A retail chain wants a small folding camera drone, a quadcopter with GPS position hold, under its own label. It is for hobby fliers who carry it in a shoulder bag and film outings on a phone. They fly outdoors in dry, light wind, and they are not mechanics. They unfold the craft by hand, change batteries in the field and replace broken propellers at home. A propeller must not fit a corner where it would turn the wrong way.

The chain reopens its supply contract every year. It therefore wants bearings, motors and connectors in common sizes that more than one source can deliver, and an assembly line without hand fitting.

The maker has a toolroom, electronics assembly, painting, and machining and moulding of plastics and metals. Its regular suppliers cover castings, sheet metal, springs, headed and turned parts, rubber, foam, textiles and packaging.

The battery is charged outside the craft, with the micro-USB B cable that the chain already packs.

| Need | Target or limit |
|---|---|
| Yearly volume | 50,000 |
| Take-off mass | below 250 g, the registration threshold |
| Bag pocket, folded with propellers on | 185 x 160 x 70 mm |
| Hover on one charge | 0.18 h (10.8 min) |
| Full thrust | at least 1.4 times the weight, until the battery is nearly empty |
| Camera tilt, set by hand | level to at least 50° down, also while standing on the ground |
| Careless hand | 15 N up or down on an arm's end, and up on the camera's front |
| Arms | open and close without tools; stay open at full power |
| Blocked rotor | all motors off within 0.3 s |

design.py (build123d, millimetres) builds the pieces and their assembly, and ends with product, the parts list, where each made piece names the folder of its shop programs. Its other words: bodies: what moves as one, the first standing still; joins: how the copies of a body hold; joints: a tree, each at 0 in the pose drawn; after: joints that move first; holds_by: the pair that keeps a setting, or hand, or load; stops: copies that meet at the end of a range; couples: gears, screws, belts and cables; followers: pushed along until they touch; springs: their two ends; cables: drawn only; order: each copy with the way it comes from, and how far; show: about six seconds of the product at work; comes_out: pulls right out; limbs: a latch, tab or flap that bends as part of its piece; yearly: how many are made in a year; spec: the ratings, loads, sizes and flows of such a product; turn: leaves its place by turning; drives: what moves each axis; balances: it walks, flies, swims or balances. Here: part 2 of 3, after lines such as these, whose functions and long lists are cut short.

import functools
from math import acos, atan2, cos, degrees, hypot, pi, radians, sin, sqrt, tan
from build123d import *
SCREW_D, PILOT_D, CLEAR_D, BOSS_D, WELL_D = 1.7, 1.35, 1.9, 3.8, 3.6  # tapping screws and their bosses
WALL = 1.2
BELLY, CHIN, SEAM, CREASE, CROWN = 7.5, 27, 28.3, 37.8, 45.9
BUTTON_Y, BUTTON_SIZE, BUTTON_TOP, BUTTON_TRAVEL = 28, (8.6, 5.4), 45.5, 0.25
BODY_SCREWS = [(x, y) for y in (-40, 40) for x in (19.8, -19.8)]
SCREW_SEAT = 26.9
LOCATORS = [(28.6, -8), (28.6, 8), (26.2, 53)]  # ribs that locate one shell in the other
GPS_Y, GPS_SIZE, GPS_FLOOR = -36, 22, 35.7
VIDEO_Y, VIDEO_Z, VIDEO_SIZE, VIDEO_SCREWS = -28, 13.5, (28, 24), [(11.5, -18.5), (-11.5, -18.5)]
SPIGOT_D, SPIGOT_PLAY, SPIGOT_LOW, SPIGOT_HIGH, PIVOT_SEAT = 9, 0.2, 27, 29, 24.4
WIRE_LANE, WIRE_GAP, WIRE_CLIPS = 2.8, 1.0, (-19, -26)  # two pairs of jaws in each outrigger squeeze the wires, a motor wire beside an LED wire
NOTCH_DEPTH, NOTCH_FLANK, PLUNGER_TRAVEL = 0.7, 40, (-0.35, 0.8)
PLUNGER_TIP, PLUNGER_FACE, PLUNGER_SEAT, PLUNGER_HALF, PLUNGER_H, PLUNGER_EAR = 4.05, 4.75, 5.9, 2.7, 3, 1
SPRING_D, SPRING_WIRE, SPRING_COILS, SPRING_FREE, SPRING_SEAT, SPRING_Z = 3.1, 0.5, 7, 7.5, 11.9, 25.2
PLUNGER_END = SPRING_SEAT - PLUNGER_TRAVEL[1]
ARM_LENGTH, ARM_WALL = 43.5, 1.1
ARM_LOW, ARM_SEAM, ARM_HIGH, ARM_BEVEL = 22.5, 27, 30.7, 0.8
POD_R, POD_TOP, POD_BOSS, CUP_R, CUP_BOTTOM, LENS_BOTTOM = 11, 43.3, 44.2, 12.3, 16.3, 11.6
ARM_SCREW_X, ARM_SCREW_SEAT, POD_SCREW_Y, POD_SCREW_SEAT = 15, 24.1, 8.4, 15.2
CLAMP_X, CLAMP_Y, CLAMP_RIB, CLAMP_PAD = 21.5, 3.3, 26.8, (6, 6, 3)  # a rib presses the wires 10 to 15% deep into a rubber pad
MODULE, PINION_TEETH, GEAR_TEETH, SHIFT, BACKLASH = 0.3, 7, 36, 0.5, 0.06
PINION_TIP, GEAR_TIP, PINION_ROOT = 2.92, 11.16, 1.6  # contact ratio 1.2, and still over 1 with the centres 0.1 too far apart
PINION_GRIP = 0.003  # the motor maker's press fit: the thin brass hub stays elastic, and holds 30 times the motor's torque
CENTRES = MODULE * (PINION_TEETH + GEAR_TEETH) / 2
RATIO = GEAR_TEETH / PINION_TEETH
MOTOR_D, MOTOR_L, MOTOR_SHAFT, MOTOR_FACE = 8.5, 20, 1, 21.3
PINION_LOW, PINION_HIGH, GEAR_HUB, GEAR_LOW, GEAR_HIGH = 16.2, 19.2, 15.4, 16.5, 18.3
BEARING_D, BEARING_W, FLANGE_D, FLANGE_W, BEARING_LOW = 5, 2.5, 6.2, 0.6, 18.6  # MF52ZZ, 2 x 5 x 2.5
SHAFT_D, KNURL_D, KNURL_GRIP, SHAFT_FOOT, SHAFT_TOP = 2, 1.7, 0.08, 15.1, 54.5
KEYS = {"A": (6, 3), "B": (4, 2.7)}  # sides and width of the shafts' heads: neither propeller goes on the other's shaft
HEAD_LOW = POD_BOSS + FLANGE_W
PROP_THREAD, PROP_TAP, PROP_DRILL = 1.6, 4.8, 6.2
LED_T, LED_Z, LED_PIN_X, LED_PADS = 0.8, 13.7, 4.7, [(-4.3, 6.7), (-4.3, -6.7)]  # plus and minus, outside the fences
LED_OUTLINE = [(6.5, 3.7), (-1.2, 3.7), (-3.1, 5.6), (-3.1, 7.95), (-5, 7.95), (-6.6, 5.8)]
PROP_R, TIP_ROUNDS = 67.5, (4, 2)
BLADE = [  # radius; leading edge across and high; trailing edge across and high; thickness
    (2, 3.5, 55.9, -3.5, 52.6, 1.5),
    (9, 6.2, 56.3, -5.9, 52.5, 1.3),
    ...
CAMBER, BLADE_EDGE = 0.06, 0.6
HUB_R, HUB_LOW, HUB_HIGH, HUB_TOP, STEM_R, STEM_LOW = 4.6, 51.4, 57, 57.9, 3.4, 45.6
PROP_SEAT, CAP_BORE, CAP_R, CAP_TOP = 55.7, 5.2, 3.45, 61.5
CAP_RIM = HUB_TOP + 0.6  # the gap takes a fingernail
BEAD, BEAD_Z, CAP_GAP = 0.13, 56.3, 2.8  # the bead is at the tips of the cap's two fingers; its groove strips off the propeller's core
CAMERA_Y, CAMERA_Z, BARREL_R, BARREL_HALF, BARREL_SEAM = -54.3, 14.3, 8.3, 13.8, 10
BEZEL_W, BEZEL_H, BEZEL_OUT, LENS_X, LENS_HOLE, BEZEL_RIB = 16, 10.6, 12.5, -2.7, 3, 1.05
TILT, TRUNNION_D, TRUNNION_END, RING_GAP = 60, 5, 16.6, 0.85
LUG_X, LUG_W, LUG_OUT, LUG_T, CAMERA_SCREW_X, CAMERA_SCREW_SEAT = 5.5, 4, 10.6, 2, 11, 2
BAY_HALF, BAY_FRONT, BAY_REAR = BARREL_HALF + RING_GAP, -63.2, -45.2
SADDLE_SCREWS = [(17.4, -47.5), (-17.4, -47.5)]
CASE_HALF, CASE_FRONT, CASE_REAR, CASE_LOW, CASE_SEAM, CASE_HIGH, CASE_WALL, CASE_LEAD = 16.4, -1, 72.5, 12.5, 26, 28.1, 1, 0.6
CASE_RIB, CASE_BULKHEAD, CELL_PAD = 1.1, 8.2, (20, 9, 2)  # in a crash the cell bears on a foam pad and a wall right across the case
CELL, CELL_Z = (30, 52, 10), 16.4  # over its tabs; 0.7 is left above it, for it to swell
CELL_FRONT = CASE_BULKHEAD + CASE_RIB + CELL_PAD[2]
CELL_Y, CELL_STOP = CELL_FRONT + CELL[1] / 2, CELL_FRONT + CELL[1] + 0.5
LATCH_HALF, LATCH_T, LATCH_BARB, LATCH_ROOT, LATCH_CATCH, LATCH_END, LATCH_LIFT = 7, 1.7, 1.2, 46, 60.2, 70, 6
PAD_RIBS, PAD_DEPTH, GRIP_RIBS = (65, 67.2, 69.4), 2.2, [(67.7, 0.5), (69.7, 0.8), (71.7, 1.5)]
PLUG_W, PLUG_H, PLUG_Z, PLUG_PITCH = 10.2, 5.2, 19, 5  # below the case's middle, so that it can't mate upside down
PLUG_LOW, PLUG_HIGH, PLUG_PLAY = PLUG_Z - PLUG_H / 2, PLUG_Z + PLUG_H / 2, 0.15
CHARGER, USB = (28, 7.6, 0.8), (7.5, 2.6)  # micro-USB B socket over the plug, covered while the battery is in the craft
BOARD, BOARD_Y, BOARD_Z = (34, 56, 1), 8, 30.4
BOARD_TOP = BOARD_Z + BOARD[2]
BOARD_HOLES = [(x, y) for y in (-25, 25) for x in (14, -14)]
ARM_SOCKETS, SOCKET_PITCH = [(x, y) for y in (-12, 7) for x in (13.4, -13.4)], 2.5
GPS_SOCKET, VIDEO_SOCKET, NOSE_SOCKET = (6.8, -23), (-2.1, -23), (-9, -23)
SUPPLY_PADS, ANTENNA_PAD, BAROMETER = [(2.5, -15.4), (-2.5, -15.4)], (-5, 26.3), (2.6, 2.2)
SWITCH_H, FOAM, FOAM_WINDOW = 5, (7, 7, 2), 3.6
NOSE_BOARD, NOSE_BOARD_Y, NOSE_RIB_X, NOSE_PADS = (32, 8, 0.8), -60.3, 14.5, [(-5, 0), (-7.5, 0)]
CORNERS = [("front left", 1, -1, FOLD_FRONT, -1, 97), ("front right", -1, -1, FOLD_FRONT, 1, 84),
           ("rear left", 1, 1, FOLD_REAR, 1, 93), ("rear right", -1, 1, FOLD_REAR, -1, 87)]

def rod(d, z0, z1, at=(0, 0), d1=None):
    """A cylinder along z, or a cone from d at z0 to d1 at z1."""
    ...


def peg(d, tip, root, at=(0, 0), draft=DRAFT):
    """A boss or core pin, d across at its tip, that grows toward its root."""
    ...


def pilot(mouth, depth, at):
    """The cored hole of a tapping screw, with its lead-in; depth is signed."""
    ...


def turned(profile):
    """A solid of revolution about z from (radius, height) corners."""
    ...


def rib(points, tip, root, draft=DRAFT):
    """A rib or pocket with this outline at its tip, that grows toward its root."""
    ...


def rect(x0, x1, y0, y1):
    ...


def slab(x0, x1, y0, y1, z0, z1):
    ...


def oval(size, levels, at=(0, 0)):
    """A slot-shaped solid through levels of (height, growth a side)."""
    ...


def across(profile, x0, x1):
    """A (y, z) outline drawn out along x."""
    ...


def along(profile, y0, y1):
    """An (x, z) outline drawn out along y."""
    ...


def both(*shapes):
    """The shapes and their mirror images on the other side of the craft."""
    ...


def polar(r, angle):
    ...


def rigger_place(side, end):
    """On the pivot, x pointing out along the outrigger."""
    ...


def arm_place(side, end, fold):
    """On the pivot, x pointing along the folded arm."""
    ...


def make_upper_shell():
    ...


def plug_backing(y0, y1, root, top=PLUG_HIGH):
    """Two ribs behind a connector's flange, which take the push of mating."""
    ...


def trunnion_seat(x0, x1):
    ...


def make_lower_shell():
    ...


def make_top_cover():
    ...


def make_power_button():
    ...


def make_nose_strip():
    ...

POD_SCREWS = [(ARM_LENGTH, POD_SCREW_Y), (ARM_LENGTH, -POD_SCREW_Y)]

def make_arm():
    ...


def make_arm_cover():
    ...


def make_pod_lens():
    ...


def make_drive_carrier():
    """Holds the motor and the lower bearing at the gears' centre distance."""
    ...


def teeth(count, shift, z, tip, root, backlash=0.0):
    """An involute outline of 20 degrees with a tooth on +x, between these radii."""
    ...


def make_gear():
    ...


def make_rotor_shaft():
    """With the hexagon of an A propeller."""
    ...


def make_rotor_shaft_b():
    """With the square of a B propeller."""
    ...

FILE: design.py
def make_detent_plunger():
    """A fork round its spring, with a wedge nose, and ears that keep it in the arm until the pivot is in."""
    apex, slope = SPIGOT_D / 2 - NOTCH_DEPTH, tan(radians(NOTCH_FLANK))
    ear, slot = PLUNGER_END - PLUNGER_EAR, SPRING_D / 2 + 0.15
    half = [(PLUNGER_TIP, (PLUNGER_TIP - apex) / slope), (PLUNGER_FACE, (PLUNGER_FACE - apex) / slope), (PLUNGER_FACE, PLUNGER_HALF), (ear, PLUNGER_HALF),
            (ear, PLUNGER_HALF + PLUNGER_EAR), (PLUNGER_END, PLUNGER_HALF + PLUNGER_EAR), (PLUNGER_END, slot), (PLUNGER_SEAT, slot)]
    with BuildPart() as plunger:
        with BuildSketch(Plane.XY.offset(ARM_LOW + ARM_WALL)) as plan:
            Polygon(*((x, -y) for x, y in half), *half[::-1], align=None)
            fillet(plan.vertices().group_by(Axis.X)[0], 0.4)
        extrude(amount=PLUNGER_H)
    return plunger.part


def make_detent_spring():
    """At its fitted length."""
    with BuildPart() as spring:
        with BuildSketch():
            Circle(SPRING_D / 2)
            Circle(SPRING_D / 2 - SPRING_WIRE, mode=Mode.SUBTRACT)
        extrude(amount=SPRING_SEAT - PLUNGER_SEAT)
    return spring.part


# ======== Propeller

def camber_point(row, u):
    r, lead_y, lead_z, trail_y, trail_z, _ = row
    chord = lead_y - trail_y
    return Vector(r, lead_y - u * chord, lead_z + u * (trail_z - lead_z) + 4 * CAMBER * chord * u * (1 - u))


def blade_section(row):
    top, bottom = [], []
    for u in (0, 0.12, 0.35, 0.65, 1):
        half = Vector(0, 0, (BLADE_EDGE + (row[5] - BLADE_EDGE) * sin(pi * u**0.7)) / 2)
        top.append(camber_point(row, u) + half)
        bottom.append(camber_point(row, u) - half)
    return Wire([Edge.make_spline(top), Edge.make_line(top[-1], bottom[-1]), Edge.make_spline(bottom[::-1]), Edge.make_line(bottom[0], top[0])])


def cap_bead():
    r = CAP_BORE / 2
    return [(r, BEAD_Z - 0.4), (r + BEAD, BEAD_Z), (r, BEAD_Z + 0.4)]


def propeller(sides, width):
    """Drawn to turn anticlockwise, seen from above, with a socket for that shaft's head."""
    lead, trail = BLADE[-2][1], BLADE[-2][3]
    with BuildPart() as prop:
        add(Solid.make_loft([blade_section(row) for row in BLADE]))
        with BuildSketch(Plane.XY.offset(HUB_LOW - 2)):  # the square tip with its two round corners
            with BuildLine():
                tip = Spline((PROP_R - TIP_ROUNDS[0] - 1, lead + 0.6), (PROP_R - 0.9, lead - 2.2), (PROP_R, 1.5), (PROP_R - 0.5, trail + 1.6), (PROP_R - TIP_ROUNDS[1] - 1, trail - 0.4))
                Polyline(tip @ 1, ((tip @ 1).X, -12), (PROP_R + 5, -12), (PROP_R + 5, 12), ((tip @ 0).X, 12), tip @ 0)
            make_face()
        extrude(amount=10, dir=(0, 0, 1), mode=Mode.SUBTRACT)
        blade = prop.part.rotate(Axis.Z, 180)
        add(turned([(0, STEM_LOW), (STEM_R - 0.1, STEM_LOW), (STEM_R, HUB_LOW - 1), (HUB_R - 0.1, HUB_LOW), (HUB_R, HUB_HIGH), (CAP_R + 0.5, HUB_TOP), (0, HUB_TOP)]).rotate(Axis.Z, 90))
        add(blade)
        with BuildSketch(Plane.XY.offset(SHAFT_TOP)):  # socket for the shaft's head
            RegularPolygon(width / 2 + 0.02, sides, major_radius=False, rotation=180 / sides + 90)
        extrude(amount=STEM_LOW - SHAFT_TOP, taper=-0.5, mode=Mode.SUBTRACT)
        add(rod(4.2, STEM_LOW, STEM_LOW + 0.8, d1=width - 0.2), mode=Mode.SUBTRACT)
        add([rod(PROP_THREAD + 0.2, SHAFT_TOP, PROP_SEAT), turned([(0, PROP_SEAT), (CAP_BORE / 2, PROP_SEAT), *cap_bead(), (CAP_BORE / 2, HUB_TOP), (0, HUB_TOP)])], mode=Mode.SUBTRACT)
    return prop.part


def make_propeller_b():
    """Turns anticlockwise."""
    return propeller(*KEYS["B"])


def make_propeller_a():
    """Turns clockwise."""
    with BuildPart() as prop:
        add(propeller(*KEYS["A"]))
        mirror(about=Plane.XZ, mode=Mode.REPLACE)
    return prop.part


def make_hub_cap():
    skirt = CAP_BORE / 2  # the skirt stands on the floor of the hub's bore
    with BuildPart() as cap:
        with BuildSketch(Plane.XZ):
            with BuildLine():
                Polyline((0, CAP_TOP), (0, CAP_TOP - 1.4), (1, CAP_TOP - 1.6), (1.65, CAP_TOP - 2.5), (1.8, PROP_SEAT), (skirt - 0.1, PROP_SEAT), *cap_bead(),
                         (skirt, CAP_RIM), (CAP_R, CAP_RIM), (CAP_R - 0.01, CAP_RIM + 0.5))
                EllipticalCenterArc((0, CAP_RIM + 0.5), CAP_R - 0.01, CAP_TOP - CAP_RIM - 0.5, start_angle=0, arc_size=90)
            make_face()
        revolve(axis=Axis.Z)
        add(rib(rect(-CAP_R, CAP_R, -CAP_GAP / 2, CAP_GAP / 2), CAP_RIM - 0.1, PROP_SEAT - 0.1), mode=Mode.SUBTRACT)  # leaves two fingers that spring
    return cap.part


# ======== Camera. Its halves are drawn on their parting plane, with z along the line of sight and x along the tilt axis

def barrel(inset=0.0):
    r, half = BARREL_R - inset, BARREL_HALF - inset
    side = [(r - 0.9, half + 0.5), (r, half - 0.7)] if not inset else [(r, half + 0.5)]
    seam = [(r, BARREL_SEAM + 0.25), (r - 0.2, BARREL_SEAM), (r, BARREL_SEAM - 0.25)] if not inset else []
    drum = turned([(0, half + 0.5), *side, *seam, *((a, -b) for a, b in (side + seam)[::-1]), (0, -half - 0.5)]).rotate(Axis.Y, 90).rotate(Axis.X, 90)
    return drum & along([(half, 0), (half - 0.25, 14), (0.25 - half, 14), (-half, 0)], -10, 10)


def barrel_half():
    trunnions = Solid.make_cylinder(TRUNNION_D / 2, 2 * TRUNNION_END, Plane((-TRUNNION_END, 0, 0), x_dir=(0, 0, -1), z_dir=(1, 0, 0)))
    return [barrel(), trunnions & slab(-20, 20, -5, 5, 0, 5)]


def snout(inset=0.0):
    edge = [] if inset else [(BEZEL_OUT - 0.4, 0)]
    return oval((BEZEL_W, BEZEL_H), [(3, 0.6 - inset), *edge, (BEZEL_OUT - 1.1 * inset, -inset if inset else -0.3)])


CAMERA_SCREWS = [(CAMERA_SCREW_X, 0), (-CAMERA_SCREW_X, 0)]
SENSOR_BACK, SENSOR_T, HOLDER_HALF = 1.2, 0.8, 4  # the camera module's board stands so far before the tilt axis


@functools.cache
def make_camera_front():
    with BuildPart() as front:
        add([*barrel_half(), snout()])
        add([barrel(ARM_WALL), snout(ARM_WALL)], mode=Mode.SUBTRACT)
        add([peg(BOSS_D, 0, BARREL_R, at) & barrel(ARM_WALL / 2) for at in CAMERA_SCREWS])
        # four ribs seat the camera module's board and hold its square holder level
        inside = barrel(ARM_WALL / 2) + snout(ARM_WALL / 2)
        for x in (LENS_X - 3.2, LENS_X + 3.2):
            add([rib(rect(x - 0.5, x + 0.5, *sorted((s * (HOLDER_HALF + 0.04), s * BARREL_R))), SENSOR_BACK + SENSOR_T, BEZEL_OUT, 0.6) & inside for s in (1, -1)])
        add([pilot(0, 5, at) for at in CAMERA_SCREWS], mode=Mode.SUBTRACT)
        # rings about the lens, inside the bezel's rim
        face = oval((BEZEL_W, BEZEL_H), [(BEZEL_OUT - 1, -0.8), (BEZEL_OUT + 1, -0.8)])
        for k in range(7):
            r = LENS_HOLE / 2 + (k + 1.2) * BEZEL_RIB
            add(turned([(r - 0.3, BEZEL_OUT + 0.05), (r, BEZEL_OUT - 0.25), (r + 0.3, BEZEL_OUT + 0.05)]).translate((LENS_X, 0, 0)) & face, mode=Mode.SUBTRACT)
        add(turned([(0, BEZEL_OUT - 2), (LENS_HOLE / 2, BEZEL_OUT - 2), (LENS_HOLE / 2, BEZEL_OUT - 0.6), (LENS_HOLE / 2 + 0.6, BEZEL_OUT), (0, BEZEL_OUT)]).translate((LENS_X, 0, 0)), mode=Mode.SUBTRACT)
    return front.part


@functools.cache
def make_camera_back():
    """With the screws' wells, a post behind the camera module, the stop lug and the cable's slot."""
    with BuildPart() as back:
        add(barrel_half())
        add(barrel(ARM_WALL), mode=Mode.SUBTRACT)
        add([peg(WELL_D + 1.9, 0, BARREL_R, at) & barrel(ARM_WALL / 2) for at in CAMERA_SCREWS])
        add(rib(rect(LENS_X - 3, LENS_X + 3, 1.5, 2.5), -SENSOR_BACK, BARREL_R - 1))
        add(rib(rect(LUG_X - LUG_W / 2, LUG_X + LUG_W / 2, -LUG_T / 2, LUG_T / 2), LUG_OUT, BARREL_R - 0.6, 0))
        add([peg(WELL_D, CAMERA_SCREW_SEAT, BARREL_R + 1, at) for at in CAMERA_SCREWS] + [rod(CLEAR_D, 0, CAMERA_SCREW_SEAT, at) for at in CAMERA_SCREWS], mode=Mode.SUBTRACT)
        with BuildSketch(Plane.XY.offset(BARREL_R - 2)):
            with Locations((LENS_X, -0.4)):
                SlotOverall(7.5, 1.6)
        extrude(amount=3, mode=Mode.SUBTRACT)
    return back.part


@functools.cache
def make_camera_saddle():
    """Roofs the bay, keeps the trunnions in their slots and stops the tilt."""
    near, far = (Vector(0, r, LUG_T / 2).rotate(Axis.X, TILT) + (0, CAMERA_Y, CAMERA_Z) for r in (BARREL_R + 0.4, 14.5))  # along the tilted lug's face
    half = BAY_HALF - 0.4
    with BuildPart() as saddle:
        with BuildSketch(Plane.XY.offset(CHIN)):
            Polygon((-half, BAY_FRONT + 0.3), (half, BAY_FRONT + 0.3), (half, -56.9), (TRUNNION_END, -56.9), (TRUNNION_END, -52), (20, -50.5), (20, -44), (-20, -44),
                    (-20, -50.5), (-TRUNNION_END, -52), (-TRUNNION_END, -56.9), (-half, -56.9), align=None)
            with Locations(*SADDLE_SCREWS):
                Circle(CLEAR_D / 2, mode=Mode.SUBTRACT)
        extrude(amount=WALL)
        finger = rib(rect(BAY_HALF + 0.05, BAY_HALF + 1.4, CAMERA_Y - 2.4, CAMERA_Y + 2.4), CAMERA_Z + 1.4, CHIN + 0.5, 0.6)
        add(both(finger - trunnion_seat(BAY_HALF - 1, TRUNNION_END + 1)))
        stop = across([(near.Y, near.Z), (far.Y, far.Z), (CAMERA_Y - 2.5, far.Z), (CAMERA_Y - 1.9, near.Z + 1.3)], 0, 2 * LUG_X)
        add(stop & rib(rect(LUG_X - 0.9, LUG_X + 0.9, BAY_FRONT, BAY_REAR), near.Z, CHIN + 0.5))
    return saddle.part


# ======== Battery

def case_body(inset, z0, z1):
    """Widest at z0."""
    with BuildPart() as body:
        with BuildSketch(Plane.XY.offset(z0)):
            with Locations((0, (CASE_FRONT + CASE_REAR) / 2)):
                RectangleRounded(2 * (CASE_HALF - inset), CASE_REAR - CASE_FRONT - 2 * inset, 2.5 - inset)
        extrude(amount=z1 - z0, taper=0.6)
    return body.part


def plug_gate():
    return rib(rect(-PLUG_W / 2, PLUG_W / 2, CASE_FRONT - 1, CASE_FRONT + 2), PLUG_LOW, CASE_SEAM + 1, 0.6)


def case_lead(z, way):
    """The chamfer that leads the case's nose into the bay, on its top (1) or bottom (-1)."""
    return across([(CASE_FRONT - 1, z - way * (1 + CASE_LEAD)), (CASE_FRONT + CASE_LEAD + 1, z + way), (CASE_FRONT - 1, z + way)], -CASE_HALF, CASE_HALF)


@functools.cache
def make_battery_tray():
    floor, half = CASE_LOW + CASE_WALL, CASE_RIB / 2
    root, inside = floor - 0.3, case_body(CASE_WALL / 2, CASE_SEAM, CASE_LOW)
    with BuildPart() as tray:
        add(case_body(0, CASE_SEAM, CASE_LOW))
        add([case_body(CASE_WALL, CASE_SEAM, floor), plug_gate(), case_lead(CASE_LOW, -1)], mode=Mode.SUBTRACT)
        # a grid of ribs carries the cell and stiffens the latch's root
        add(both(rib(rect(10 - half, 10 + half, CASE_BULKHEAD + half, CELL_STOP - 2), CELL_Z, root), rib(rect(3.5 - half, 3.5 + half, 24, LATCH_ROOT - 0.6), CELL_Z, root)))
        add([rib(rect(-10, 10, y - half, y + half), CELL_Z, root) for y in (24, LATCH_ROOT - 0.6)])
        # the wall before the cell, with notches for its leads, and the stops behind it
        bulkhead = rib(rect(-CASE_HALF, CASE_HALF, CASE_BULKHEAD, CASE_BULKHEAD + CASE_RIB - 0.1), CASE_SEAM - 0.2, root, 0.6)
        add((bulkhead & inside) - both(rib(rect(10.4, 13.8, CASE_BULKHEAD - 1, CELL_FRONT), PLUG_HIGH + 0.6, CASE_SEAM)))
        add([stop & inside for stop in both(rib(rect(12, CASE_HALF, CELL_STOP, CELL_STOP + CASE_RIB), CASE_SEAM - 2, root, 0.6))])
        add(plug_backing(CASE_FRONT + 2.3, CASE_BULKHEAD + half, root))
        with BuildSketch(Plane.XY.offset(CASE_LOW)):  # frees the latch
            with Locations((0, (LATCH_ROOT + LATCH_END + 1) / 2)):
                Rectangle(2 * LATCH_HALF + 2, LATCH_END + 1 - LATCH_ROOT)
            with Locations((0, (LATCH_ROOT + LATCH_END) / 2)):
                Rectangle(2 * LATCH_HALF, LATCH_END - LATCH_ROOT, mode=Mode.SUBTRACT)
        extrude(amount=CASE_WALL, mode=Mode.SUBTRACT)
        add(slab(-LATCH_HALF, LATCH_HALF, LATCH_ROOT - 0.6, LATCH_END, floor - 0.1, CASE_LOW + LATCH_T))
        barb = CASE_LOW - LATCH_BARB
        add(across([(LATCH_CATCH - 4, CASE_LOW), (LATCH_CATCH - 0.4, barb), (LATCH_CATCH, barb), (LATCH_CATCH, CASE_LOW)], -LATCH_HALF, LATCH_HALF))
        add([rib(rect(0.1 - LATCH_HALF, LATCH_HALF - 0.1, y - 0.5, y + 0.5), CASE_LOW - PAD_DEPTH, CASE_LOW, 1) for y in PAD_RIBS])  # thumb pad
    return tray.part


@functools.cache
def make_battery_lid():
    root, charger = CASE_HIGH - 0.5, PLUG_HIGH + CHARGER[2]
    with BuildPart() as lid:
        add(case_body(0, CASE_SEAM, CASE_HIGH))
        add([case_body(CASE_WALL, CASE_SEAM, CASE_HIGH - CASE_WALL), case_lead(CASE_HIGH, 1)], mode=Mode.SUBTRACT)
        shutter = rib(rect(0.1 - PLUG_W / 2, PLUG_W / 2 - 0.1, CASE_FRONT + 0.06, CASE_FRONT + 0.96), PLUG_HIGH, CASE_SEAM + 0.3, 0.6)  # closes the plug's notch round the charging socket
        add(shutter - rib(rect(-USB[0] / 2 - 0.1, USB[0] / 2 + 0.1, CASE_FRONT - 1, CASE_FRONT + 2), charger + USB[1] + 0.1, PLUG_HIGH - 1, 0.6))
        add(both(*(rib(rect(CASE_HALF - CASE_WALL - 1.1, CASE_HALF - CASE_WALL - 0.1, y - 1.5, y + 1.5), CASE_SEAM - 1.5, root) for y in (4, CASE_REAR - 5))))  # locating tongues
        add(both(rib(rect(5.5, 6.5, 4, 7), charger, root)))  # hold the charge board down
        lifted = CASE_LOW + LATCH_T + (CELL_STOP + CASE_RIB - LATCH_ROOT) * tan(radians(LATCH_LIFT))
        add(rib(rect(-9, 9, CELL_STOP, CELL_STOP + CASE_RIB), lifted, root, 0.6))  # stops the cell, and the latch short of it
        add([rib(rect(-11, 11, y - 0.4, y + 0.4), CASE_HIGH + high, CASE_HIGH - 0.2, 3) for y, high in GRIP_RIBS])  # finger grip, rising to a lip
        with BuildSketch(Plane.XY.offset(CASE_HIGH - CASE_WALL)):  # over the charge lamp
            with Locations((9, 3.5)):
                Circle(0.6)
        extrude(amount=CASE_WALL, mode=Mode.SUBTRACT)
    return lid.part


# ======== Boards and foam

def socket_pins(at):
    return [(at[0], at[1] + (k - 1.5) * SOCKET_PITCH) for k in range(4)]


def make_flight_board():
    with BuildPart() as board:
        with BuildSketch():
            RectangleRounded(*BOARD[:2], 2)
            for places, d in ((BOARD_HOLES, CLEAR_D), ([p for at in ARM_SOCKETS for p in socket_pins(at)], 0.95), (SUPPLY_PADS, 1.4), ([ANTENNA_PAD], 0.7)):
                with Locations(*places):
                    Circle(d / 2, mode=Mode.SUBTRACT)
        extrude(amount=BOARD[2])
    return board.part


def make_pod_led_board():
    with BuildPart() as board:
        with BuildSketch() as plan:
            Polygon(*LED_OUTLINE, *((x, -y) for x, y in LED_OUTLINE[::-1]), align=None)
            fillet(plan.vertices(), 0.8)
            for places, d in (([(LED_PIN_X, 0), (-LED_PIN_X, 0)], 1.6), (LED_PADS, 0.6)):
                with Locations(*places):
                    Circle(d / 2, mode=Mode.SUBTRACT)
        extrude(amount=LED_T)
    return board.part


def make_nose_led_board():
    with BuildPart() as board:
        with BuildSketch():
            RectangleRounded(*NOSE_BOARD[:2], 1)
            with Locations(*NOSE_PADS):
                Circle(0.35, mode=Mode.SUBTRACT)
        extrude(amount=NOSE_BOARD[2])
    return board.part


def pad(size, window=0.0):
    """A die-cut pad."""
    with BuildPart() as blank:
        with BuildSketch():
            RectangleRounded(*size[:2], 1)
            if window:
                RectangleRounded(window, window, 0.5, mode=Mode.SUBTRACT)
        extrude(amount=size[2])
    return blank.part


def make_barometer_foam():
    """An open-cell frame that is stuck round the sensor and breathes through its sides; no tape comes near the sensor's port."""
    return pad(FOAM, FOAM_WINDOW)


def make_barometer_cap():
    """Roofs the frame, 1 above the sensor, against draughts and light."""
    return pad(FOAM)


def make_wire_clamp_pad():
    return pad(CLAMP_PAD)


def make_cell_pad():
    return pad(CELL_PAD)


# ======== Bought parts

def make_screw(d, length, head_h, tip_d, tip_l):
    """Pan head with a cross recess."""
    with BuildPart() as screw:
        add(turned([(0, -length), (tip_d / 2, -length), (d / 2, tip_l - length), (d / 2, 0), (1.6, 0), (1.6, 0.55 * head_h), (1.4, 0.85 * head_h), (1.05, head_h), (0, head_h)]))
        with BuildSketch(Plane.XY.offset(head_h)):
            Rectangle(1.7, 0.4)
            Rectangle(0.4, 1.7)
        extrude(amount=-0.7, mode=Mode.SUBTRACT)
    return screw.part


def make_tapping_screw(length):
    return make_screw(SCREW_D, length, 1.4, 0.3, 1.36)


def make_motor_can():
    with BuildPart() as can:
        add(turned([(0, 8), (MOTOR_SHAFT / 2 + 0.025, 8), (MOTOR_SHAFT / 2 + 0.025, -0.6), (1.4, -0.6), (1.4, 0), (MOTOR_D / 2 - 0.3, 0), (MOTOR_D / 2, 0.3), (MOTOR_D / 2, MOTOR_L - 1.2),
                    (MOTOR_D / 2 - 0.3, MOTOR_L - 1.2), (MOTOR_D / 2 - 0.3, MOTOR_L), (0, MOTOR_L)]))
    return can.part


def make_motor_armature():
    with BuildPart() as armature:
        add(rod(MOTOR_SHAFT, PINION_LOW - 0.1 - MOTOR_FACE, 7.95))
    return armature.part


def make_pinion():
    """Comes pressed on the motor's shaft."""
    with BuildPart() as pinion:
        extrude(teeth(PINION_TEETH, SHIFT, PINION_LOW, PINION_TIP / 2, PINION_ROOT / 2), PINION_HIGH - PINION_LOW, (0, 0, 1))
        add(rod(MOTOR_SHAFT - PINION_GRIP, PINION_LOW, PINION_HIGH), mode=Mode.SUBTRACT)
    return pinion.part


def make_bearing_outer():
    """With its flange on z = 0, and its shields."""
    r = BEARING_D / 2
    with BuildPart() as ring:
        add(turned([(2, 0), (FLANGE_D / 2, 0), (FLANGE_D / 2, FLANGE_W), (r, FLANGE_W), (r, BEARING_W - 0.1), (r - 0.1, BEARING_W), (2, BEARING_W), (2, BEARING_W - 0.2), (1.52, BEARING_W - 0.2), (1.52, 0.2), (2, 0.2)]))
    return ring.part


def make_bearing_inner():
    with BuildPart() as ring:
        add(turned([(SHAFT_D / 2, 0), (1.5, 0), (1.5, BEARING_W), (SHAFT_D / 2, BEARING_W)]))
    return ring.part


def make_o_ring():
    with BuildPart() as ring:
        Torus(TRUNNION_D / 2 + 0.5, 0.5)
    return ring.part


def make_camera_module():
    """Sensor board, holder and M7 lens."""
    with BuildPart() as module:
        add([slab(-4.5, 4.5, -4.5, 4.5, SENSOR_BACK, SENSOR_BACK + SENSOR_T), slab(-HOLDER_HALF, HOLDER_HALF, -HOLDER_HALF, HOLDER_HALF, SENSOR_BACK + SENSOR_T, 5.4)])
        face = BEZEL_OUT - 1.1 * ARM_WALL - 0.1
        add(turned([(0, 5.4), (3.5, 5.4), (3.5, face), (LENS_HOLE / 2 - 0.05, face), (LENS_HOLE / 2 - 0.05, face + 0.6), (1, face + 0.6), (0.8, face + 0.3), (0, face + 0.45)]))
    return module.part


def make_gps_module():
    """Shield, board and an 18 x 18 x 4 patch."""
    half = GPS_SIZE / 2
    with BuildPart() as module:
        add([slab(-9, 9, -9, 9, 0, 1.8), slab(-half, half, -half, half, 1.8, 2.6), slab(-9, 9, -9, 9, 2.6, 6.6)])
    return module.part


def make_video_module():
    with BuildPart() as module:
        with BuildSketch():
            RectangleRounded(*VIDEO_SIZE, 1.5)
            with Locations(*((x, y - VIDEO_Y) for x, y in VIDEO_SCREWS)):
                Circle(CLEAR_D / 2, mode=Mode.SUBTRACT)
        extrude(amount=0.8)
        add([slab(-8, 8, -5, 8, 0.8, 2.8), slab(LENS_X - 5, LENS_X + 5, -11.5, -8, 0.8, 2.2)])  # shield, and the flat cable's socket
    return module.part


def make_cell():
    with BuildPart() as cell:
        Box(*CELL, align=(Align.CENTER, Align.CENTER, Align.MIN))
        fillet(cell.edges().filter_by(Axis.Y), 1.5)
    return cell.part


def pole(x, profile):
    """A pin or its socket along y, from (radius, y) corners."""
    return turned([(0, profile[0][1]), *profile, (0, profile[-1][1])]).rotate(Axis.X, -90).translate((x, 0, 0))


def make_bay_connector():
    """Two 2 mm pins, a flange that lies between the bulkhead and its ribs, and a stem with two tails up through the flight board; y = 0 is the battery's face."""
    half, low, stem, board = PLUG_W / 2, -PLUG_H / 2, SUPPLY_PADS[0][1] + BOARD_Y - CASE_FRONT, BOARD_Z - PLUG_Z
    with BuildPart() as connector:
        add(along([(-half, -low), (-half, low + 0.5), (0.5 - half, low), (half - 0.5, low), (half, low + 0.5), (half, -low)], stem - 1.5, -0.1))
        add(across([(-2.4, -low), (-2.4, low + 0.6), (-2.05, low), (-1.65, low), (-1.3, low + 0.6), (-1.3, -low)], -half - 1.3, half + 1.3))
        add(slab(0.7 - half, half - 0.7, stem - 1.5, stem + 1.5, -low, board))
        add([pole(s * PLUG_PITCH / 2, [(1, -1), (1, 3.4), (0.6, 4)]) for s in (1, -1)])
        add([rod(1.2, board, board + BOARD[2] + 0.8, (x, stem)) for x, _ in SUPPLY_PADS])
    return connector.part


def make_charge_board():
    """With its micro-USB socket, whose mouth lies in the battery's face, y = 0."""
    width, depth, thick = CHARGER
    with BuildPart() as board:
        with BuildSketch():
            with Locations((0, CASE_WALL + 0.3 + depth / 2)):
                RectangleRounded(width, depth, 1)
        extrude(amount=thick)
        add(slab(-USB[0] / 2, USB[0] / 2, 0.1, 5.6, 0, thick + USB[1]))
        add(slab(-3.45, 3.45, 0, 4, thick + 0.35, thick + 2.2) - slab(-2.5, 2.5, 1, 4, thick + 1.3, thick + 1.9), mode=Mode.SUBTRACT)
        add([slab(7.5, 10.5, 5.4, 8.4, thick, thick + 1), slab(-10.5, -7.5, 2, 8, thick, thick + 1.5), slab(8.2, 9.8, 4.1, 4.9, thick, thick + 0.6)])  # protection, charger and lamp
    return board.part


def make_battery_connector():
    with BuildPart() as connector:
        add([slab(-PLUG_W / 2, PLUG_W / 2, 0, 5.5, -PLUG_H / 2, PLUG_H / 2), slab(-PLUG_W / 2 - 1.3, PLUG_W / 2 + 1.3, 1.15, 2.2, -PLUG_H / 2, PLUG_H / 2)])
        add([pole(s * PLUG_PITCH / 2, [(1.45, 0), (1.02, 0.6), (1.02, 4.5)]) for s in (1, -1)], mode=Mode.SUBTRACT)
    return connector.part


def make_socket(length, width, height, pins=()):
    """An upright header along x, with a key slot in one wall."""
    with BuildPart() as socket:
        add(slab(-length / 2, length / 2, -width / 2, width / 2, 0, height))
        add([slab(0.5 - length / 2, length / 2 - 0.5, 0.5 - width / 2, width / 2 - 0.5, 1.2, height), slab(-0.65, 0.65, 0, width, 2, height)], mode=Mode.SUBTRACT)
        if pins:
            add([rod(0.85, -1.6, 0, (x, 0)) for x in pins])
    return socket.part


def make_plug(length, width, height):
    with BuildPart() as plug:
        add([slab(0.52 - length / 2, length / 2 - 0.52, 0.49 - width / 2, width / 2 - 0.49, 1.2, height), slab(-0.6, 0.6, 0, width / 2, 2.2, height),
             slab(-length / 2, length / 2, -width / 2, width / 2, height, height + PLUG_GRIP)])
    return plug.part


ARM_PLUG, GPS_PLUG, VIDEO_PLUG, NOSE_PLUG, PLUG_GRIP = (12.5, 3.8, 6), (8, 2.9, 4.2), (6, 2.9, 4.2), (4, 2.9, 4.2), 1.2  # JST EH and SH


def make_switch_body():
    with BuildPart() as body:
        add(slab(-3, 3, -3, 3, 0, 3.5))
        add([rod(3.6, 3, 3.5), rod(4.3, 2.5 - BUTTON_TRAVEL, 3)], mode=Mode.SUBTRACT)
    return body.part

def make_switch_plunger():
    with BuildPart() as plunger:
        add([rod(4.2, 2.5, 3), rod(3.5, 3, SWITCH_H)])
    return plunger.part


# ======== Places

FLIP = Rot(180, 0, 0)
ARMS = [arm_place(side, end, fold) for _, side, end, fold, *_ in CORNERS]
PODS = [arm * Pos(ARM_LENGTH, 0, 0) for arm in ARMS]
ROTORS = [Location(pod.position, (0, 0, corner[5])) for pod, corner in zip(PODS, CORNERS)]
MOTORS = [pod * Pos(-CENTRES, 0, 0) for pod in PODS]
PINIONS = [motor * Rot(0, 0, 180 / PINION_TEETH - RATIO * (corner[5] - motor.orientation.Z - 180)) for motor, corner in zip(MOTORS, CORNERS)]
BEARINGS = [pod * place for pod in PODS for place in (Pos(0, 0, BEARING_LOW), Pos(0, 0, HEAD_LOW) * FLIP)]
CAMERA_FRONT, CAMERA_BACK = Location((0, CAMERA_Y, CAMERA_Z), (90, 0, 0)), Location((0, CAMERA_Y, CAMERA_Z), (-90, 0, 0))
LED_PLACE = Pos(0, 0, LED_Z + LED_T) * FLIP
ON_BOARD = Pos(0, BOARD_Y, BOARD_TOP)
NOSE_LEDS = Location((0, NOSE_BOARD_Y, SEAM + NOSE_BOARD[1] / 2), (90, 0, 0))


def spot(place, x, y, z):
    return (place * Pos(x, y, z)).position


def lead(d, finish, corners):
    """A wire through corners of (body, point), each rounded to a little over three diameters."""
    through = []
    for k, (body, p) in enumerate(corners):
        p = Vector(p)
        before, after = (p - Vector(corners[k - 1][1]) if k else None), (Vector(corners[k + 1][1]) - p if k + 1 < len(corners) else None)
        if before is None or after is None:
            through.append([body, p, (before or after).normalized()])
            continue
        back = min(max(3.6 * d * tan(radians(before.get_angle(after) / 2)), 0.5), 0.49 * before.length if k > 1 else 0.98 * before.length, 0.49 * after.length if k + 2 < len(corners) else 0.98 * after.length)
        through += [[body, p - before.normalized() * back, before.normalized()], [body, p + after.normalized() * back, after.normalized()]]
    return {"d": d, "finish": finish, "through": through}


def arm_wires(k):
    """Two motor wires and two LED wires: along the arm, half round the pivot boss and up, through the outrigger's clips, into their plug.
    All are fine-stranded silicone wire; when the arm opens, they slacken into the hollows of the knuckle and the outrigger."""
    name, side, end, fold, turn, _ = CORNERS[k]
    arm, hand, wires = f"{name} arm", -side * end, []
    colours = (*(("red", "blue") if turn < 0 else ("white", "black")), "yellow", "green")
    on_arm = lambda x, y, z: (arm, spot(ARMS[k], x, hand * y, z))
    on_rigger = lambda x, y, z: ("frame", spot(rigger_place(side, end), x, hand * y, z))
    # the LED board lies the same way in every arm, so pin 3 takes the wire from its plus pad on whichever side that is
    lamp = [spot(LED_PLACE, x, y, 0) for x, y in LED_PADS]
    for n in range(4):
        motor = n < 2
        s = (1, -1)[n] if motor else hand * (1 if lamp[n - 2].Y > 0 else -1)
        z, r = ARM_SEAM + (1.55 if s > 0 else 0.85), WIRE_LANE + (0.32 if motor else -0.32)
        if motor:
            top = MOTOR_FACE + MOTOR_L - 0.6
            start = [on_arm(38.1, 3.8 * s, top), on_arm(38.4, 5.9 * s, top), on_arm(38.4, 5.9 * s, z)]
        else:
            start = [on_arm(ARM_LENGTH + lamp[n - 2].X, hand * lamp[n - 2].Y, level) for level in (lamp[n - 2].Z, z)]
        lane, low = (0.35 if motor else 1.05) * s - CLAMP_Y - 0.3, CLAMP_RIB - 0.35
        clamp = [on_arm(CLAMP_X + dx, lane, level) for dx, level in ((5.5, z), (1.6, low), (-1.6, low), (-5.5, z))]
        run = [*start, on_arm(33, 4.7 * s, z), *clamp, on_arm(9, -r - 0.3, z), on_arm(1, -r, z)]
        wire = lead(0.65 if motor else 0.5, f"{colours[n]} rubber", run)
        pin = socket_pins(ARM_SOCKETS[k])[n]
        x, y, top = pin[0], pin[1] + BOARD_Y, BOARD_TOP + ARM_PLUG[2] + PLUG_GRIP
        high, out = z + 3.5, side * 5.2
        rest = [on_rigger(-1, -r, high), on_rigger(-35 + 0.8 * s, -r, high), ("frame", (x + out + side * (3 + 0.8 * n), y + end * 5, high)), ("frame", (x + out, y, high)),
                ("frame", (x + out, y, top + 2.6)), ("frame", (x, y, top + 2.6)), ("frame", (x, y, top))]
        middle = fold / 2 - 90  # half way round the boss
        way = on_rigger(*polar(r, middle - 10), high - 1.2)[1] - on_rigger(*polar(r, middle + 10), z + 1.4)[1]
        wire["through"] += [["frame", on_rigger(*polar(r, middle), (z + high) / 2)[1], way.normalized()], *lead(wire["d"], "", rest)["through"]]
        wires.append(wire)
    return wires


def body_wires():
    fixed = lambda d, finish, *points: lead(d, finish, [("frame", p) for p in points])
    plug = BOARD_TOP + GPS_PLUG[2] + PLUG_GRIP
    gps, video, nose, aerial = ((x, y + BOARD_Y) for x, y in (GPS_SOCKET, VIDEO_SOCKET, NOSE_SOCKET, ANTENNA_PAD))
    wires = []
    for x, d, colour in ((11.3, 1.3, "red"), (12.8, 1.3, "black"), (-11.2, 0.6, "blue"), (-12.1, 0.5, "white"), (-12.9, 0.5, "white")):  # supply, centre tap, thermistor
        z = PLUG_HIGH + CHARGER[2] + d / 2
        wires.append(lead(d, f"{colour} rubber", [("battery", (x, CELL_FRONT, z)), ("battery", (x, CASE_BULKHEAD - 3, z))]))
    for (x, _), dx, colour in zip(NOSE_PADS, (0.5, -0.5), ("red", "black")):
        z = NOSE_LEDS.position.Z
        wires.append(fixed(0.5, f"{colour} rubber", (x, NOSE_BOARD_Y, z), (x, -45, z), (nose[0] + dx, -21.8, z), (nose[0] + dx, -21.8, plug + 2.2), (nose[0] + dx, nose[1], plug + 2.2), (nose[0] + dx, nose[1], plug)))
    for k, colour in enumerate(("red", "black", "blue", "green", "yellow", "white")):
        x, z = gps[0] + k - 2.5, GPS_FLOOR + 2.2
        wires.append(fixed(0.6, f"{colour} rubber", (x, GPS_Y + GPS_SIZE / 2, z), (x, -22.3, z), (x, -18.4, plug + 3.6), (x, gps[1], plug + 3.6), (x, gps[1], plug)))
    for k, colour in enumerate(("white", "yellow", "black", "red")):
        x, pin = 0.8 * k - 12.2, (video[0] + k - 1.5, video[1])
        wires.append(fixed(0.6, f"{colour} rubber", (x, -21.8, VIDEO_Z + 0.8), (x, -21.8, plug + 3.8), (*pin, plug + 3.8), (*pin, plug)))
    wires.append(lead(0.3, "orange plastic", [("camera", (LENS_X, CAMERA_Y - SENSOR_BACK, CAMERA_Z + 0.4)), ("camera", (LENS_X, BAY_REAR + 0.9, CAMERA_Z + 0.4)), ("frame", (LENS_X, BAY_REAR + 0.9, CHIN - 3)),
                                              ("frame", (LENS_X, -41.2, CHIN - 3)), ("frame", (LENS_X, -41.2, VIDEO_Z + 1.5)), ("frame", (LENS_X, VIDEO_Y - 11.5, VIDEO_Z + 1.5))]))
    # quarter-wave aerials, open at their far ends; the tape that holds them to the shells is left out
    wires.append(fixed(0.7, "grey rubber", (*aerial, BOARD_TOP), (*aerial, 35), (aerial[0] + 5, 39.1, 35), (16, 39.1, 35)))
    wires.append(fixed(0.7, "grey rubber", (11.5, -30, VIDEO_Z + 0.8), (11.5, -30, 18), (19, -27, 18), (19, -14, BELLY + WALL + 0.4), (19, LOCATORS[0][1] - 2, BELLY + WALL + 0.4)))
    return wires


if __name__ == "__main__":
    short, medium, long = (make_tapping_screw(length) for length in (5, 6, 10))
    prop_screw, prop_a, prop_b, cap = make_screw(PROP_THREAD, 5, 1.3, 1.2, 0.2), make_propeller_a(), make_propeller_b(), make_hub_cap()
    pinion, shaft_a, shaft_b, led_board, o_ring = make_pinion(), make_rotor_shaft(), make_rotor_shaft_b(), make_pod_led_board(), make_o_ring()
    plunger, spring, clamp_pad = make_detent_plunger(), make_detent_spring(), make_wire_clamp_pad()
    can, armature, outer_ring, inner_ring = make_motor_can(), make_motor_armature(), make_bearing_outer(), make_bearing_inner()
    arm_socket, arm_plug = make_socket(*ARM_PLUG, [y for _, y in socket_pins((0, 0))]), make_plug(*ARM_PLUG)
    assembly = Compound(children=[
        Location() * make_lower_shell(),  # Lower shell-1
        Location() * make_upper_shell(),  # Upper shell-1
        Location() * make_top_cover(),  # Top cover-1
        Location() * make_nose_strip(),  # Nose strip-1
        Pos(0, BUTTON_Y, 0) * make_power_button(),  # Power button-1
        *[place * make_arm() for place in ARMS],  # Arm
        *[place * make_arm_cover() for place in ARMS],  # Arm cover
        *[place * plunger for place in ARMS],  # Detent plunger
        *[place * Pos(PLUNGER_SEAT, 0, SPRING_Z) * Rot(0, 90, 0) * spring for place in ARMS],  # Detent spring
        *[place * Pos(CLAMP_X, side * end * CLAMP_Y, ARM_LOW + ARM_WALL) * clamp_pad for place, (_, side, end, *_) in zip(ARMS, CORNERS)],  # Wire clamp pad
        *[place * make_pod_lens() for place in PODS],  # Pod lens
        *[place * LED_PLACE * led_board for place in PODS],  # Pod LED board
        *[place * make_drive_carrier() for place in PODS],  # Drive carrier
        *[place * Pos(0, 0, MOTOR_FACE) * can for place in MOTORS],  # Motor can
        *[place * Pos(0, 0, MOTOR_FACE) * armature for place in PINIONS],  # Motor armature
        *[place * pinion for place in PINIONS],  # Pinion
        *[place * outer_ring for place in BEARINGS],  # Bearing outer ring
        *[place * inner_ring for place in BEARINGS],  # Bearing inner ring
        *[ROTORS[k] * shaft_a for k in (0, 3)],  # Rotor shaft
        *[ROTORS[k] * shaft_b for k in (1, 2)],  # Rotor shaft B
        *[place * make_gear() for place in ROTORS],  # Gear
        *[ROTORS[k] * prop_a for k in (0, 3)],  # Propeller A
        *[ROTORS[k] * prop_b for k in (1, 2)],  # Propeller B
        *[place * Pos(0, 0, PROP_SEAT) * prop_screw for place in ROTORS],  # Propeller screw
        *[place * cap for place in ROTORS],  # Hub cap
        *[place * Pos(ARM_SCREW_X, 0, ARM_SCREW_SEAT) * FLIP * short for place in ARMS],  # Arm screw
        *[place * Pos(*at, POD_SCREW_SEAT) * FLIP * long for place in ARMS for at in POD_SCREWS],  # Pod screw
        *[place * Pos(0, 0, PIVOT_SEAT) * FLIP * medium for place in ARMS],  # Pivot screw
        *[Pos(*at, SCREW_SEAT) * FLIP * medium for at in BODY_SCREWS],  # Shell screw
        CAMERA_FRONT * make_camera_front(),  # Camera front-1
        CAMERA_BACK * make_camera_back(),  # Camera back-1
        CAMERA_FRONT * Pos(LENS_X, 0, 0) * make_camera_module(),  # Camera module-1
        *[CAMERA_BACK * Pos(*at, CAMERA_SCREW_SEAT) * medium for at in CAMERA_SCREWS],  # Camera screw
        *[Location((side * (BARREL_HALF + RING_GAP / 2), CAMERA_Y, CAMERA_Z), (0, 90, 0)) * o_ring for side in (1, -1)],  # Friction ring
        Location() * make_camera_saddle(),  # Camera saddle-1
        *[Pos(*at, CHIN + WALL) * short for at in SADDLE_SCREWS],  # Saddle screw
        Pos(0, VIDEO_Y, VIDEO_Z) * make_video_module(),  # Video module-1
        *[Pos(*at, VIDEO_Z + 0.8) * short for at in VIDEO_SCREWS],  # Video screw
        Pos(0, GPS_Y, GPS_FLOOR) * make_gps_module(),  # GPS module-1
        NOSE_LEDS * make_nose_led_board(),  # Nose LED board-1
        Pos(0, BOARD_Y, BOARD_Z) * make_flight_board(),  # Flight board-1
        *[Pos(x, y + BOARD_Y, BOARD_Z) * FLIP * short for x, y in BOARD_HOLES],  # Board screw
        ON_BOARD * Pos(*BAROMETER) * make_barometer_foam(),  # Barometer foam-1
        ON_BOARD * Pos(*BAROMETER, FOAM[2]) * make_barometer_cap(),  # Barometer cap-1
        Pos(0, BUTTON_Y, BOARD_TOP) * make_switch_body(),  # Switch body-1
        Pos(0, BUTTON_Y, BOARD_TOP) * make_switch_plunger(),  # Switch plunger-1
        *[ON_BOARD * Pos(*at) * Rot(0, 0, 90) * arm_socket for at in ARM_SOCKETS],  # Arm socket
        *[ON_BOARD * Pos(*at) * Rot(0, 0, 90) * arm_plug for at in ARM_SOCKETS],  # Arm plug
        ON_BOARD * Pos(*GPS_SOCKET) * make_socket(*GPS_PLUG),  # GPS socket-1
        ON_BOARD * Pos(*GPS_SOCKET) * make_plug(*GPS_PLUG),  # GPS plug-1
        ON_BOARD * Pos(*VIDEO_SOCKET) * make_socket(*VIDEO_PLUG),  # Video socket-1
        ON_BOARD * Pos(*VIDEO_SOCKET) * make_plug(*VIDEO_PLUG),  # Video plug-1
        ON_BOARD * Pos(*NOSE_SOCKET) * make_socket(*NOSE_PLUG),  # Nose socket-1
        ON_BOARD * Pos(*NOSE_SOCKET) * make_plug(*NOSE_PLUG),  # Nose plug-1
        Pos(0, CASE_FRONT, PLUG_Z) * make_bay_connector(),  # Bay connector-1
        Location() * make_battery_tray(),  # Battery tray-1
        Location() * make_battery_lid(),  # Battery lid-1
        Pos(0, CELL_Y, CELL_Z) * make_cell(),  # Cell-1
        Location((0, CELL_FRONT, CELL_Z + 0.2 + CELL_PAD[1] / 2), (90, 0, 0)) * make_cell_pad(),  # Cell pad-1
        Pos(0, CASE_FRONT, PLUG_HIGH) * make_charge_board(),  # Charge board-1
        Pos(0, CASE_FRONT, PLUG_Z) * make_battery_connector(),  # Battery connector-1
    ])


# ======== The product

UP, DOWN = [0, 0, 1], [0, 0, -1]
BLACK, GLOSS, MILKY = "#1c1c1d plastic", "#111112 plastic", "#f1f1ee plastic"
PROPELLERS = ["Propeller A-1", "Propeller B-1", "Propeller B-2", "Propeller A-2"]
SHAFTS = ["Rotor shaft-1", "Rotor shaft B-1", "Rotor shaft B-2", "Rotor shaft-2"]
NUMBERED = [(n, *corner) for n, corner in enumerate(CORNERS, 1)]
MOTOR_NAME = "coreless DC motor 8520, 7.4 V, 1.7 A at 1.6 mN m, 9500 rpm/V, 1.1 ohm, with its 7-tooth module 0.3 brass pinion"
BEARING_NAME, SWITCH_NAME = "flanged ball bearing MF52ZZ 2 x 5 x 2.5", "tact switch 6 x 6 x 5, 1.6 N, with its own return spring"
MOTOR_TORQUE, MOTOR_RATED, MESH, ROTOR_RPM = 0.0016, 0.0012, 0.92, 7700
# At 190 g the craft hovers at 6100 rpm and 0.0047 N m a rotor, 1.1 A and 4.7 V a motor. At 7700 rpm and 0.0075 N m the four lift 1.6 times that:
# 1.7 A and 6.0 V a motor, 0.3 V in its wires, plug, switch and shunt, and 0.9 V in the pack (0.13 ohm), 7.2 V of the pack's 7.4
THRUST, HAND = 0.8, 15  # newtons, rounded up


def made(name, material, finish, **more):
    return {name: {"folder": name.lower().replace(" ", "_"), "material": material, "finish": finish, **more}}


def bought(name, what, material, finish, grams):
    return {name: {"bought": what, "material": material, "finish": finish, "grams": grams}}


def copies(name, *numbers):
    return [f"{name}-{n}" for n in numbers]


def put(names, way=None, travel=0):
    step = {"put": [names] if isinstance(names, str) else names}
    return {**step, "from": way, "travel": travel} if way else step


def bearing(n):
    return [f"Bearing outer ring-{n}", f"Bearing inner ring-{n}"]


def arm_steps(n):
    """The lamp goes on the cup first, so that its wires are drawn up behind the fences in plain sight."""
    return [
        {"group": f"drive {n}", "steps": [put(f"Drive carrier-{n}"), put(bearing(2 * n - 1), DOWN, 6), put([f"Motor can-{n}", f"Motor armature-{n}", f"Pinion-{n}"], UP, 14)]},
        {"group": f"lamp {n}", "steps": [put(f"Pod lens-{n}"), put(f"Pod LED board-{n}", UP, 6)]},
        {"group": f"cup {n}", "steps": [put(f"@lamp {n}"), put(f"Arm cover-{n}", UP, 6), put([f"Detent plunger-{n}", f"Wire clamp pad-{n}"], UP, 8), put(f"Detent spring-{n}", UP, 8)]},
        {"group": f"arm {n}", "steps": [put(f"Arm-{n}"), put(bearing(2 * n), UP, 6), put(f"@drive {n}", DOWN, 25), put(SHAFTS[n - 1], UP, 33), put(f"Gear-{n}", DOWN, 6),
                                        put(f"@cup {n}", DOWN, 15), put([f"Arm screw-{n}", *copies("Pod screw", 2 * n - 1, 2 * n)], DOWN, 14)]},
    ]


FOUR = (1, 2, 3, 4)
SHAFT_THREAD = [{"male": False, "d": PROP_THREAD, "pitch": 0.35, "from": [0, 0, SHAFT_TOP], "to": [0, 0, SHAFT_TOP - PROP_TAP]}]
OPEN = {f"{name} fold": fold for name, _, _, fold, *_ in CORNERS}
REAR_OPEN = {f"{name} fold": fold for name, _, end, fold, *_ in CORNERS if end > 0}
UNCROSSED = {f"{name} rotor": 25 if end > 0 else -30 for name, _, end, *_ in CORNERS}  # the stacked blades, turned apart by hand
ASIDE = {f"{name} rotor": 120 for name, _, end, *_ in CORNERS if end > 0}  # the rear blades, out of the front arms' way
product = {
    "name": "Folding GPS camera quadcopter",
    "yearly": 50000,
    "pieces": {
        **made("Lower shell", "ABS", BLACK), **made("Upper shell", "ABS", BLACK), **made("Top cover", "ABS", "#cdcdcd paint"),
        **made("Nose strip", "PC", MILKY), **made("Power button", "ABS", "#5e5e5e plastic"),
        **made("Arm", "ABS", GLOSS), **made("Arm cover", "ABS", GLOSS), **made("Pod lens", "PC", MILKY), **made("Drive carrier", "PA6-GF30", BLACK),
        **made("Detent plunger", "acetal (POM)", "black plastic"), **made("Detent spring", "spring steel", "steel"),
        **made("Gear", "acetal (POM)", "white plastic"),
        **made("Rotor shaft", "cold-heading steel C10C", "blackened steel", threads=SHAFT_THREAD), **made("Rotor shaft B", "cold-heading steel C10C", "blackened steel", threads=SHAFT_THREAD),
        **made("Propeller A", "PP", "#262627 plastic"), **made("Propeller B", "PP", "#262627 plastic"), **made("Hub cap", "PP", GLOSS),
        **made("Camera front", "ABS", BLACK), **made("Camera back", "ABS", BLACK), **made("Camera saddle", "ABS", BLACK),
        **made("Battery tray", "ABS V0", BLACK), **made("Battery lid", "ABS V0", BLACK),
        **made("Flight board", "FR4", "blue plastic"), **made("Pod LED board", "FR4", "white plastic"), **made("Nose LED board", "FR4", "white plastic"),
        **made("Barometer foam", "foam", "black foam"), **made("Barometer cap", "foam", "black foam"), **made("Cell pad", "foam", "black foam"),
        **made("Wire clamp pad", "rubber EPDM", "black rubber"),
        **bought("Motor can", MOTOR_NAME, "steel", "nickel", 4.9), **bought("Motor armature", MOTOR_NAME, "steel", "steel", 0.08), **bought("Pinion", MOTOR_NAME, "brass", "brass", 0.08),
        **bought("Bearing outer ring", BEARING_NAME, "steel", "steel", 0.17), **bought("Bearing inner ring", BEARING_NAME, "steel", "steel", 0.07),
        **bought("Camera module", "720p camera module with M7 lens and flat cable, 3.3 V 0.2 W", "plastic", "black plastic", 1.2),
        **bought("Video module", "2.4 GHz Wi-Fi video module, 5 V 1.1 W", "FR4", "black plastic", 3.5),
        **bought("GPS module", "GPS receiver with 18 x 18 x 4 patch aerial and compass, 5 V 0.15 W", "ceramic", "#c9b79a plastic", 7),
        **bought("Cell", "2S lithium polymer pack, 7.4 V 650 mAh 20C, 52 x 30 x 10 over its tabs, with centre tap and thermistor", "plastic", "aluminium", 28),
        **bought("Charge board", "2S protection board 12 A with balancing micro-USB charger, thermistor input and charge lamp", "FR4", "green plastic", 0.8),
        **bought("Bay connector", "two-pin battery plug 15 A, 2 mm pins, flanged, right-angle board mount", "PA6", "black plastic", 1.3),
        **bought("Battery connector", "two-pole battery socket 15 A, for 2 mm pins, flanged, board mount", "PA6", "black plastic", 0.8),
        **bought("Switch body", SWITCH_NAME, "PA6", "black plastic", 0.2), **bought("Switch plunger", SWITCH_NAME, "PA6", "black plastic", 0.03),
        **bought("Arm socket", "JST EH header B4B-EH-A, 3 A", "PA6", "white plastic", 0.25), **bought("Arm plug", "JST EH plug EHR-4, 3 A", "PA6", "white plastic", 0.2),
        **bought("GPS socket", "JST SH header BM06B-SRSS, 1 A", "PA6", "white plastic", 0.1), **bought("GPS plug", "JST SH plug SHR-06V, 1 A", "PA6", "white plastic", 0.06),
        **bought("Video socket", "JST SH header BM04B-SRSS, 1 A", "PA6", "white plastic", 0.08), **bought("Video plug", "JST SH plug SHR-04V, 1 A", "PA6", "white plastic", 0.05),
        **bought("Nose socket", "JST SH header BM02B-SRSS, 1 A", "PA6", "white plastic", 0.06), **bought("Nose plug", "JST SH plug SHR-02V, 1 A", "PA6", "white plastic", 0.03),
        "Friction ring": {"bought": "ORING 5x1"}, "Propeller screw": {"bought": "ISO7045 M1.6x5"}, "Pod screw": {"bought": "TAPPING 1.7x10"},
        **{f"{name} screw": {"bought": "TAPPING 1.7x6"} for name in ("Pivot", "Shell", "Camera")},
        **{f"{name} screw": {"bought": "TAPPING 1.7x5"} for name in ("Arm", "Saddle", "Video", "Board")},
    },
    "bodies": {
        "frame": ["Lower shell-1"],
        **{f"{name} arm": [f"{piece}-{n}" for piece in ("Arm", "Arm cover", "Detent spring", "Wire clamp pad", "Pod lens", "Pod LED board", "Drive carrier", "Motor can", "Arm screw")]
           + copies("Bearing outer ring", 2 * n - 1, 2 * n) + copies("Pod screw", 2 * n - 1, 2 * n) for n, name, *_ in NUMBERED},
        **{f"{name} propeller": [PROPELLERS[n - 1], SHAFTS[n - 1]] + [f"{piece}-{n}" for piece in ("Gear", "Propeller screw", "Hub cap")]
           + copies("Bearing inner ring", 2 * n - 1, 2 * n) for n, name, *_ in NUMBERED},
        **{f"{name} armature": [f"Motor armature-{n}", f"Pinion-{n}"] for n, name, *_ in NUMBERED},
        **{f"{name} plunger": [f"Detent plunger-{n}"] for n, name, *_ in NUMBERED},
        "camera": ["Camera front-1", "Camera back-1", "Camera module-1", *copies("Camera screw", 1, 2), *copies("Friction ring", 1, 2)],
        "button": ["Power button-1", "Switch plunger-1"],
        "battery": ["Battery tray-1", "Battery lid-1", "Cell-1", "Cell pad-1", "Charge board-1", "Battery connector-1"],
    },
    "joins": [
        ["Top cover-1", "Upper shell-1", "snap"], ["Switch body-1", "Flight board-1", "solder"],
        ["Nose LED board-1", "Upper shell-1", "glue"], ["Bay connector-1", "Flight board-1", "solder"], ["Battery connector-1", "Charge board-1", "solder"],
        ["GPS module-1", "Upper shell-1", "glue"], ["Cell-1", "Battery tray-1", "glue"], ["Cell pad-1", "Cell-1", "glue"],
        ["Barometer foam-1", "Flight board-1", "glue"], ["Barometer cap-1", "Barometer foam-1", "glue"],
        *[[f"Wire clamp pad-{n}", f"Arm cover-{n}", "glue"] for n in FOUR],
        ["Battery lid-1", "Battery tray-1", "weld"],  # ultrasonic; drawn without the ridge that melts
        *[join for kind, numbers in (("Arm", FOUR), ("GPS", [1]), ("Video", [1]), ("Nose", [1])) for n in numbers for join in (
            [f"{kind} socket-{n}", "Flight board-1", "solder"],
            [f"{kind} plug-{n}", f"{kind} socket-{n}", "press"])],  # the plugs' own friction lock
        *[join for n in FOUR for join in (
            [f"Motor can-{n}", f"Drive carrier-{n}", "press"],  # a push fit, kept tight by the carrier's spring jaw
            [f"Pinion-{n}", f"Motor armature-{n}", "press"], [f"Gear-{n}", SHAFTS[n - 1], "press"], [f"Drive carrier-{n}", f"Arm-{n}", "press"],
            [f"Bearing outer ring-{2 * n - 1}", f"Drive carrier-{n}", "press"], [f"Bearing outer ring-{2 * n}", f"Arm-{n}", "press"],
            [f"Propeller screw-{n}", SHAFTS[n - 1], "glue"],  # a medium threadlocker, which a driver undoes
            [f"Hub cap-{n}", PROPELLERS[n - 1], "snap"], [f"Pod LED board-{n}", f"Pod lens-{n}", "glue"])],
    ],
    "joints": [
        # the rear arms open first
        *[{"name": f"{name} fold", "type": "hinge", "on": "frame", "moves": f"{name} arm", "at": spot(ARMS[n - 1], 0, 0, ARM_SEAM), "axis": [0, 0, side * end], "range": [0, fold],
           "holds_by": [f"Detent plunger-{n}", "Lower shell-1"], "after": UNCROSSED if end > 0 else {**UNCROSSED, **REAR_OPEN, **ASIDE}} for n, name, side, end, fold, *_ in NUMBERED],
        *[{"name": f"{name} rotor", "type": "hinge", "on": f"{name} arm", "moves": f"{name} propeller", "at": spot(PODS[n - 1], 0, 0, POD_TOP), "axis": [0, 0, turn],
           "after": OPEN} for n, name, *_, turn, _ in NUMBERED],
        *[{"name": f"{name} motor", "type": "hinge", "on": f"{name} arm", "moves": f"{name} armature", "at": spot(MOTORS[n - 1], 0, 0, MOTOR_FACE), "axis": [0, 0, turn]} for n, name, *_, turn, _ in NUMBERED],
        *[{"name": f"{name} detent", "type": "slide", "on": f"{name} arm", "moves": f"{name} plunger", "at": spot(ARMS[n - 1], PLUNGER_SEAT, 0, SPRING_Z),
           "axis": ARMS[n - 1].x_axis.direction, "range": list(PLUNGER_TRAVEL)} for n, name, *_ in NUMBERED],
        {"name": "camera tilt", "type": "hinge", "on": "frame", "moves": "camera", "at": [0, CAMERA_Y, CAMERA_Z], "axis": [1, 0, 0], "range": [0, TILT],
         "holds_by": ["Friction ring-1", "Lower shell-1"]},  # set by hand
        {"name": "power button", "type": "slide", "on": "frame", "moves": "button", "at": [0, BUTTON_Y, BUTTON_TOP], "axis": DOWN, "range": [0, BUTTON_TRAVEL], "holds_by": ["Switch plunger-1", "Switch body-1"]},
        {"name": "battery slide", "type": "slide", "on": "frame", "moves": "battery", "at": [0, CELL_Y, PLUG_Z], "axis": [0, 1, 0], "range": [0, 70], "comes_out": True,
         "after": {"battery latch": LATCH_LIFT}, "holds_by": ["Battery tray-1", "Lower shell-1"]},
    ],
    "limbs": [{"name": "battery latch", "of": "Battery tray-1", "box": [[-LATCH_HALF - 0.5, LATCH_ROOT + 0.1, CASE_LOW - PAD_DEPTH - 0.5], [LATCH_HALF + 0.5, LATCH_END + 0.5, CASE_LOW + LATCH_T + 0.2]],
               "at": [0, LATCH_ROOT, CASE_LOW + LATCH_T / 2], "axis": [1, 0, 0], "range": [0, LATCH_LIFT]}],
    "stops": [
        *[{"joint": f"{name} fold", "at": at, "between": [f"Arm cover-{n}", "Lower shell-1"]} for n, name, _, _, fold, *_ in NUMBERED for at in (0, fold)],
        {"joint": "camera tilt", "at": 0, "between": ["Camera back-1", "Lower shell-1"]}, {"joint": "camera tilt", "at": TILT, "between": ["Camera back-1", "Camera saddle-1"]},
        *[{"joint": "power button", "at": at, "between": ["Switch plunger-1", "Switch body-1"]} for at in (0, BUTTON_TRAVEL)],
        {"joint": "battery slide", "at": 0, "between": ["Battery connector-1", "Bay connector-1"]},
    ],
    "couples": [{"follows": f"{name} motor", "drive": f"{name} rotor", "ratio": -RATIO, "between": [f"Pinion-{n}", f"Gear-{n}"]} for n, name, *_ in NUMBERED],
    "followers": [{"joint": f"{name} detent", "between": [f"Detent plunger-{n}", "Lower shell-1"], "toward": -1} for n, name, *_ in NUMBERED],
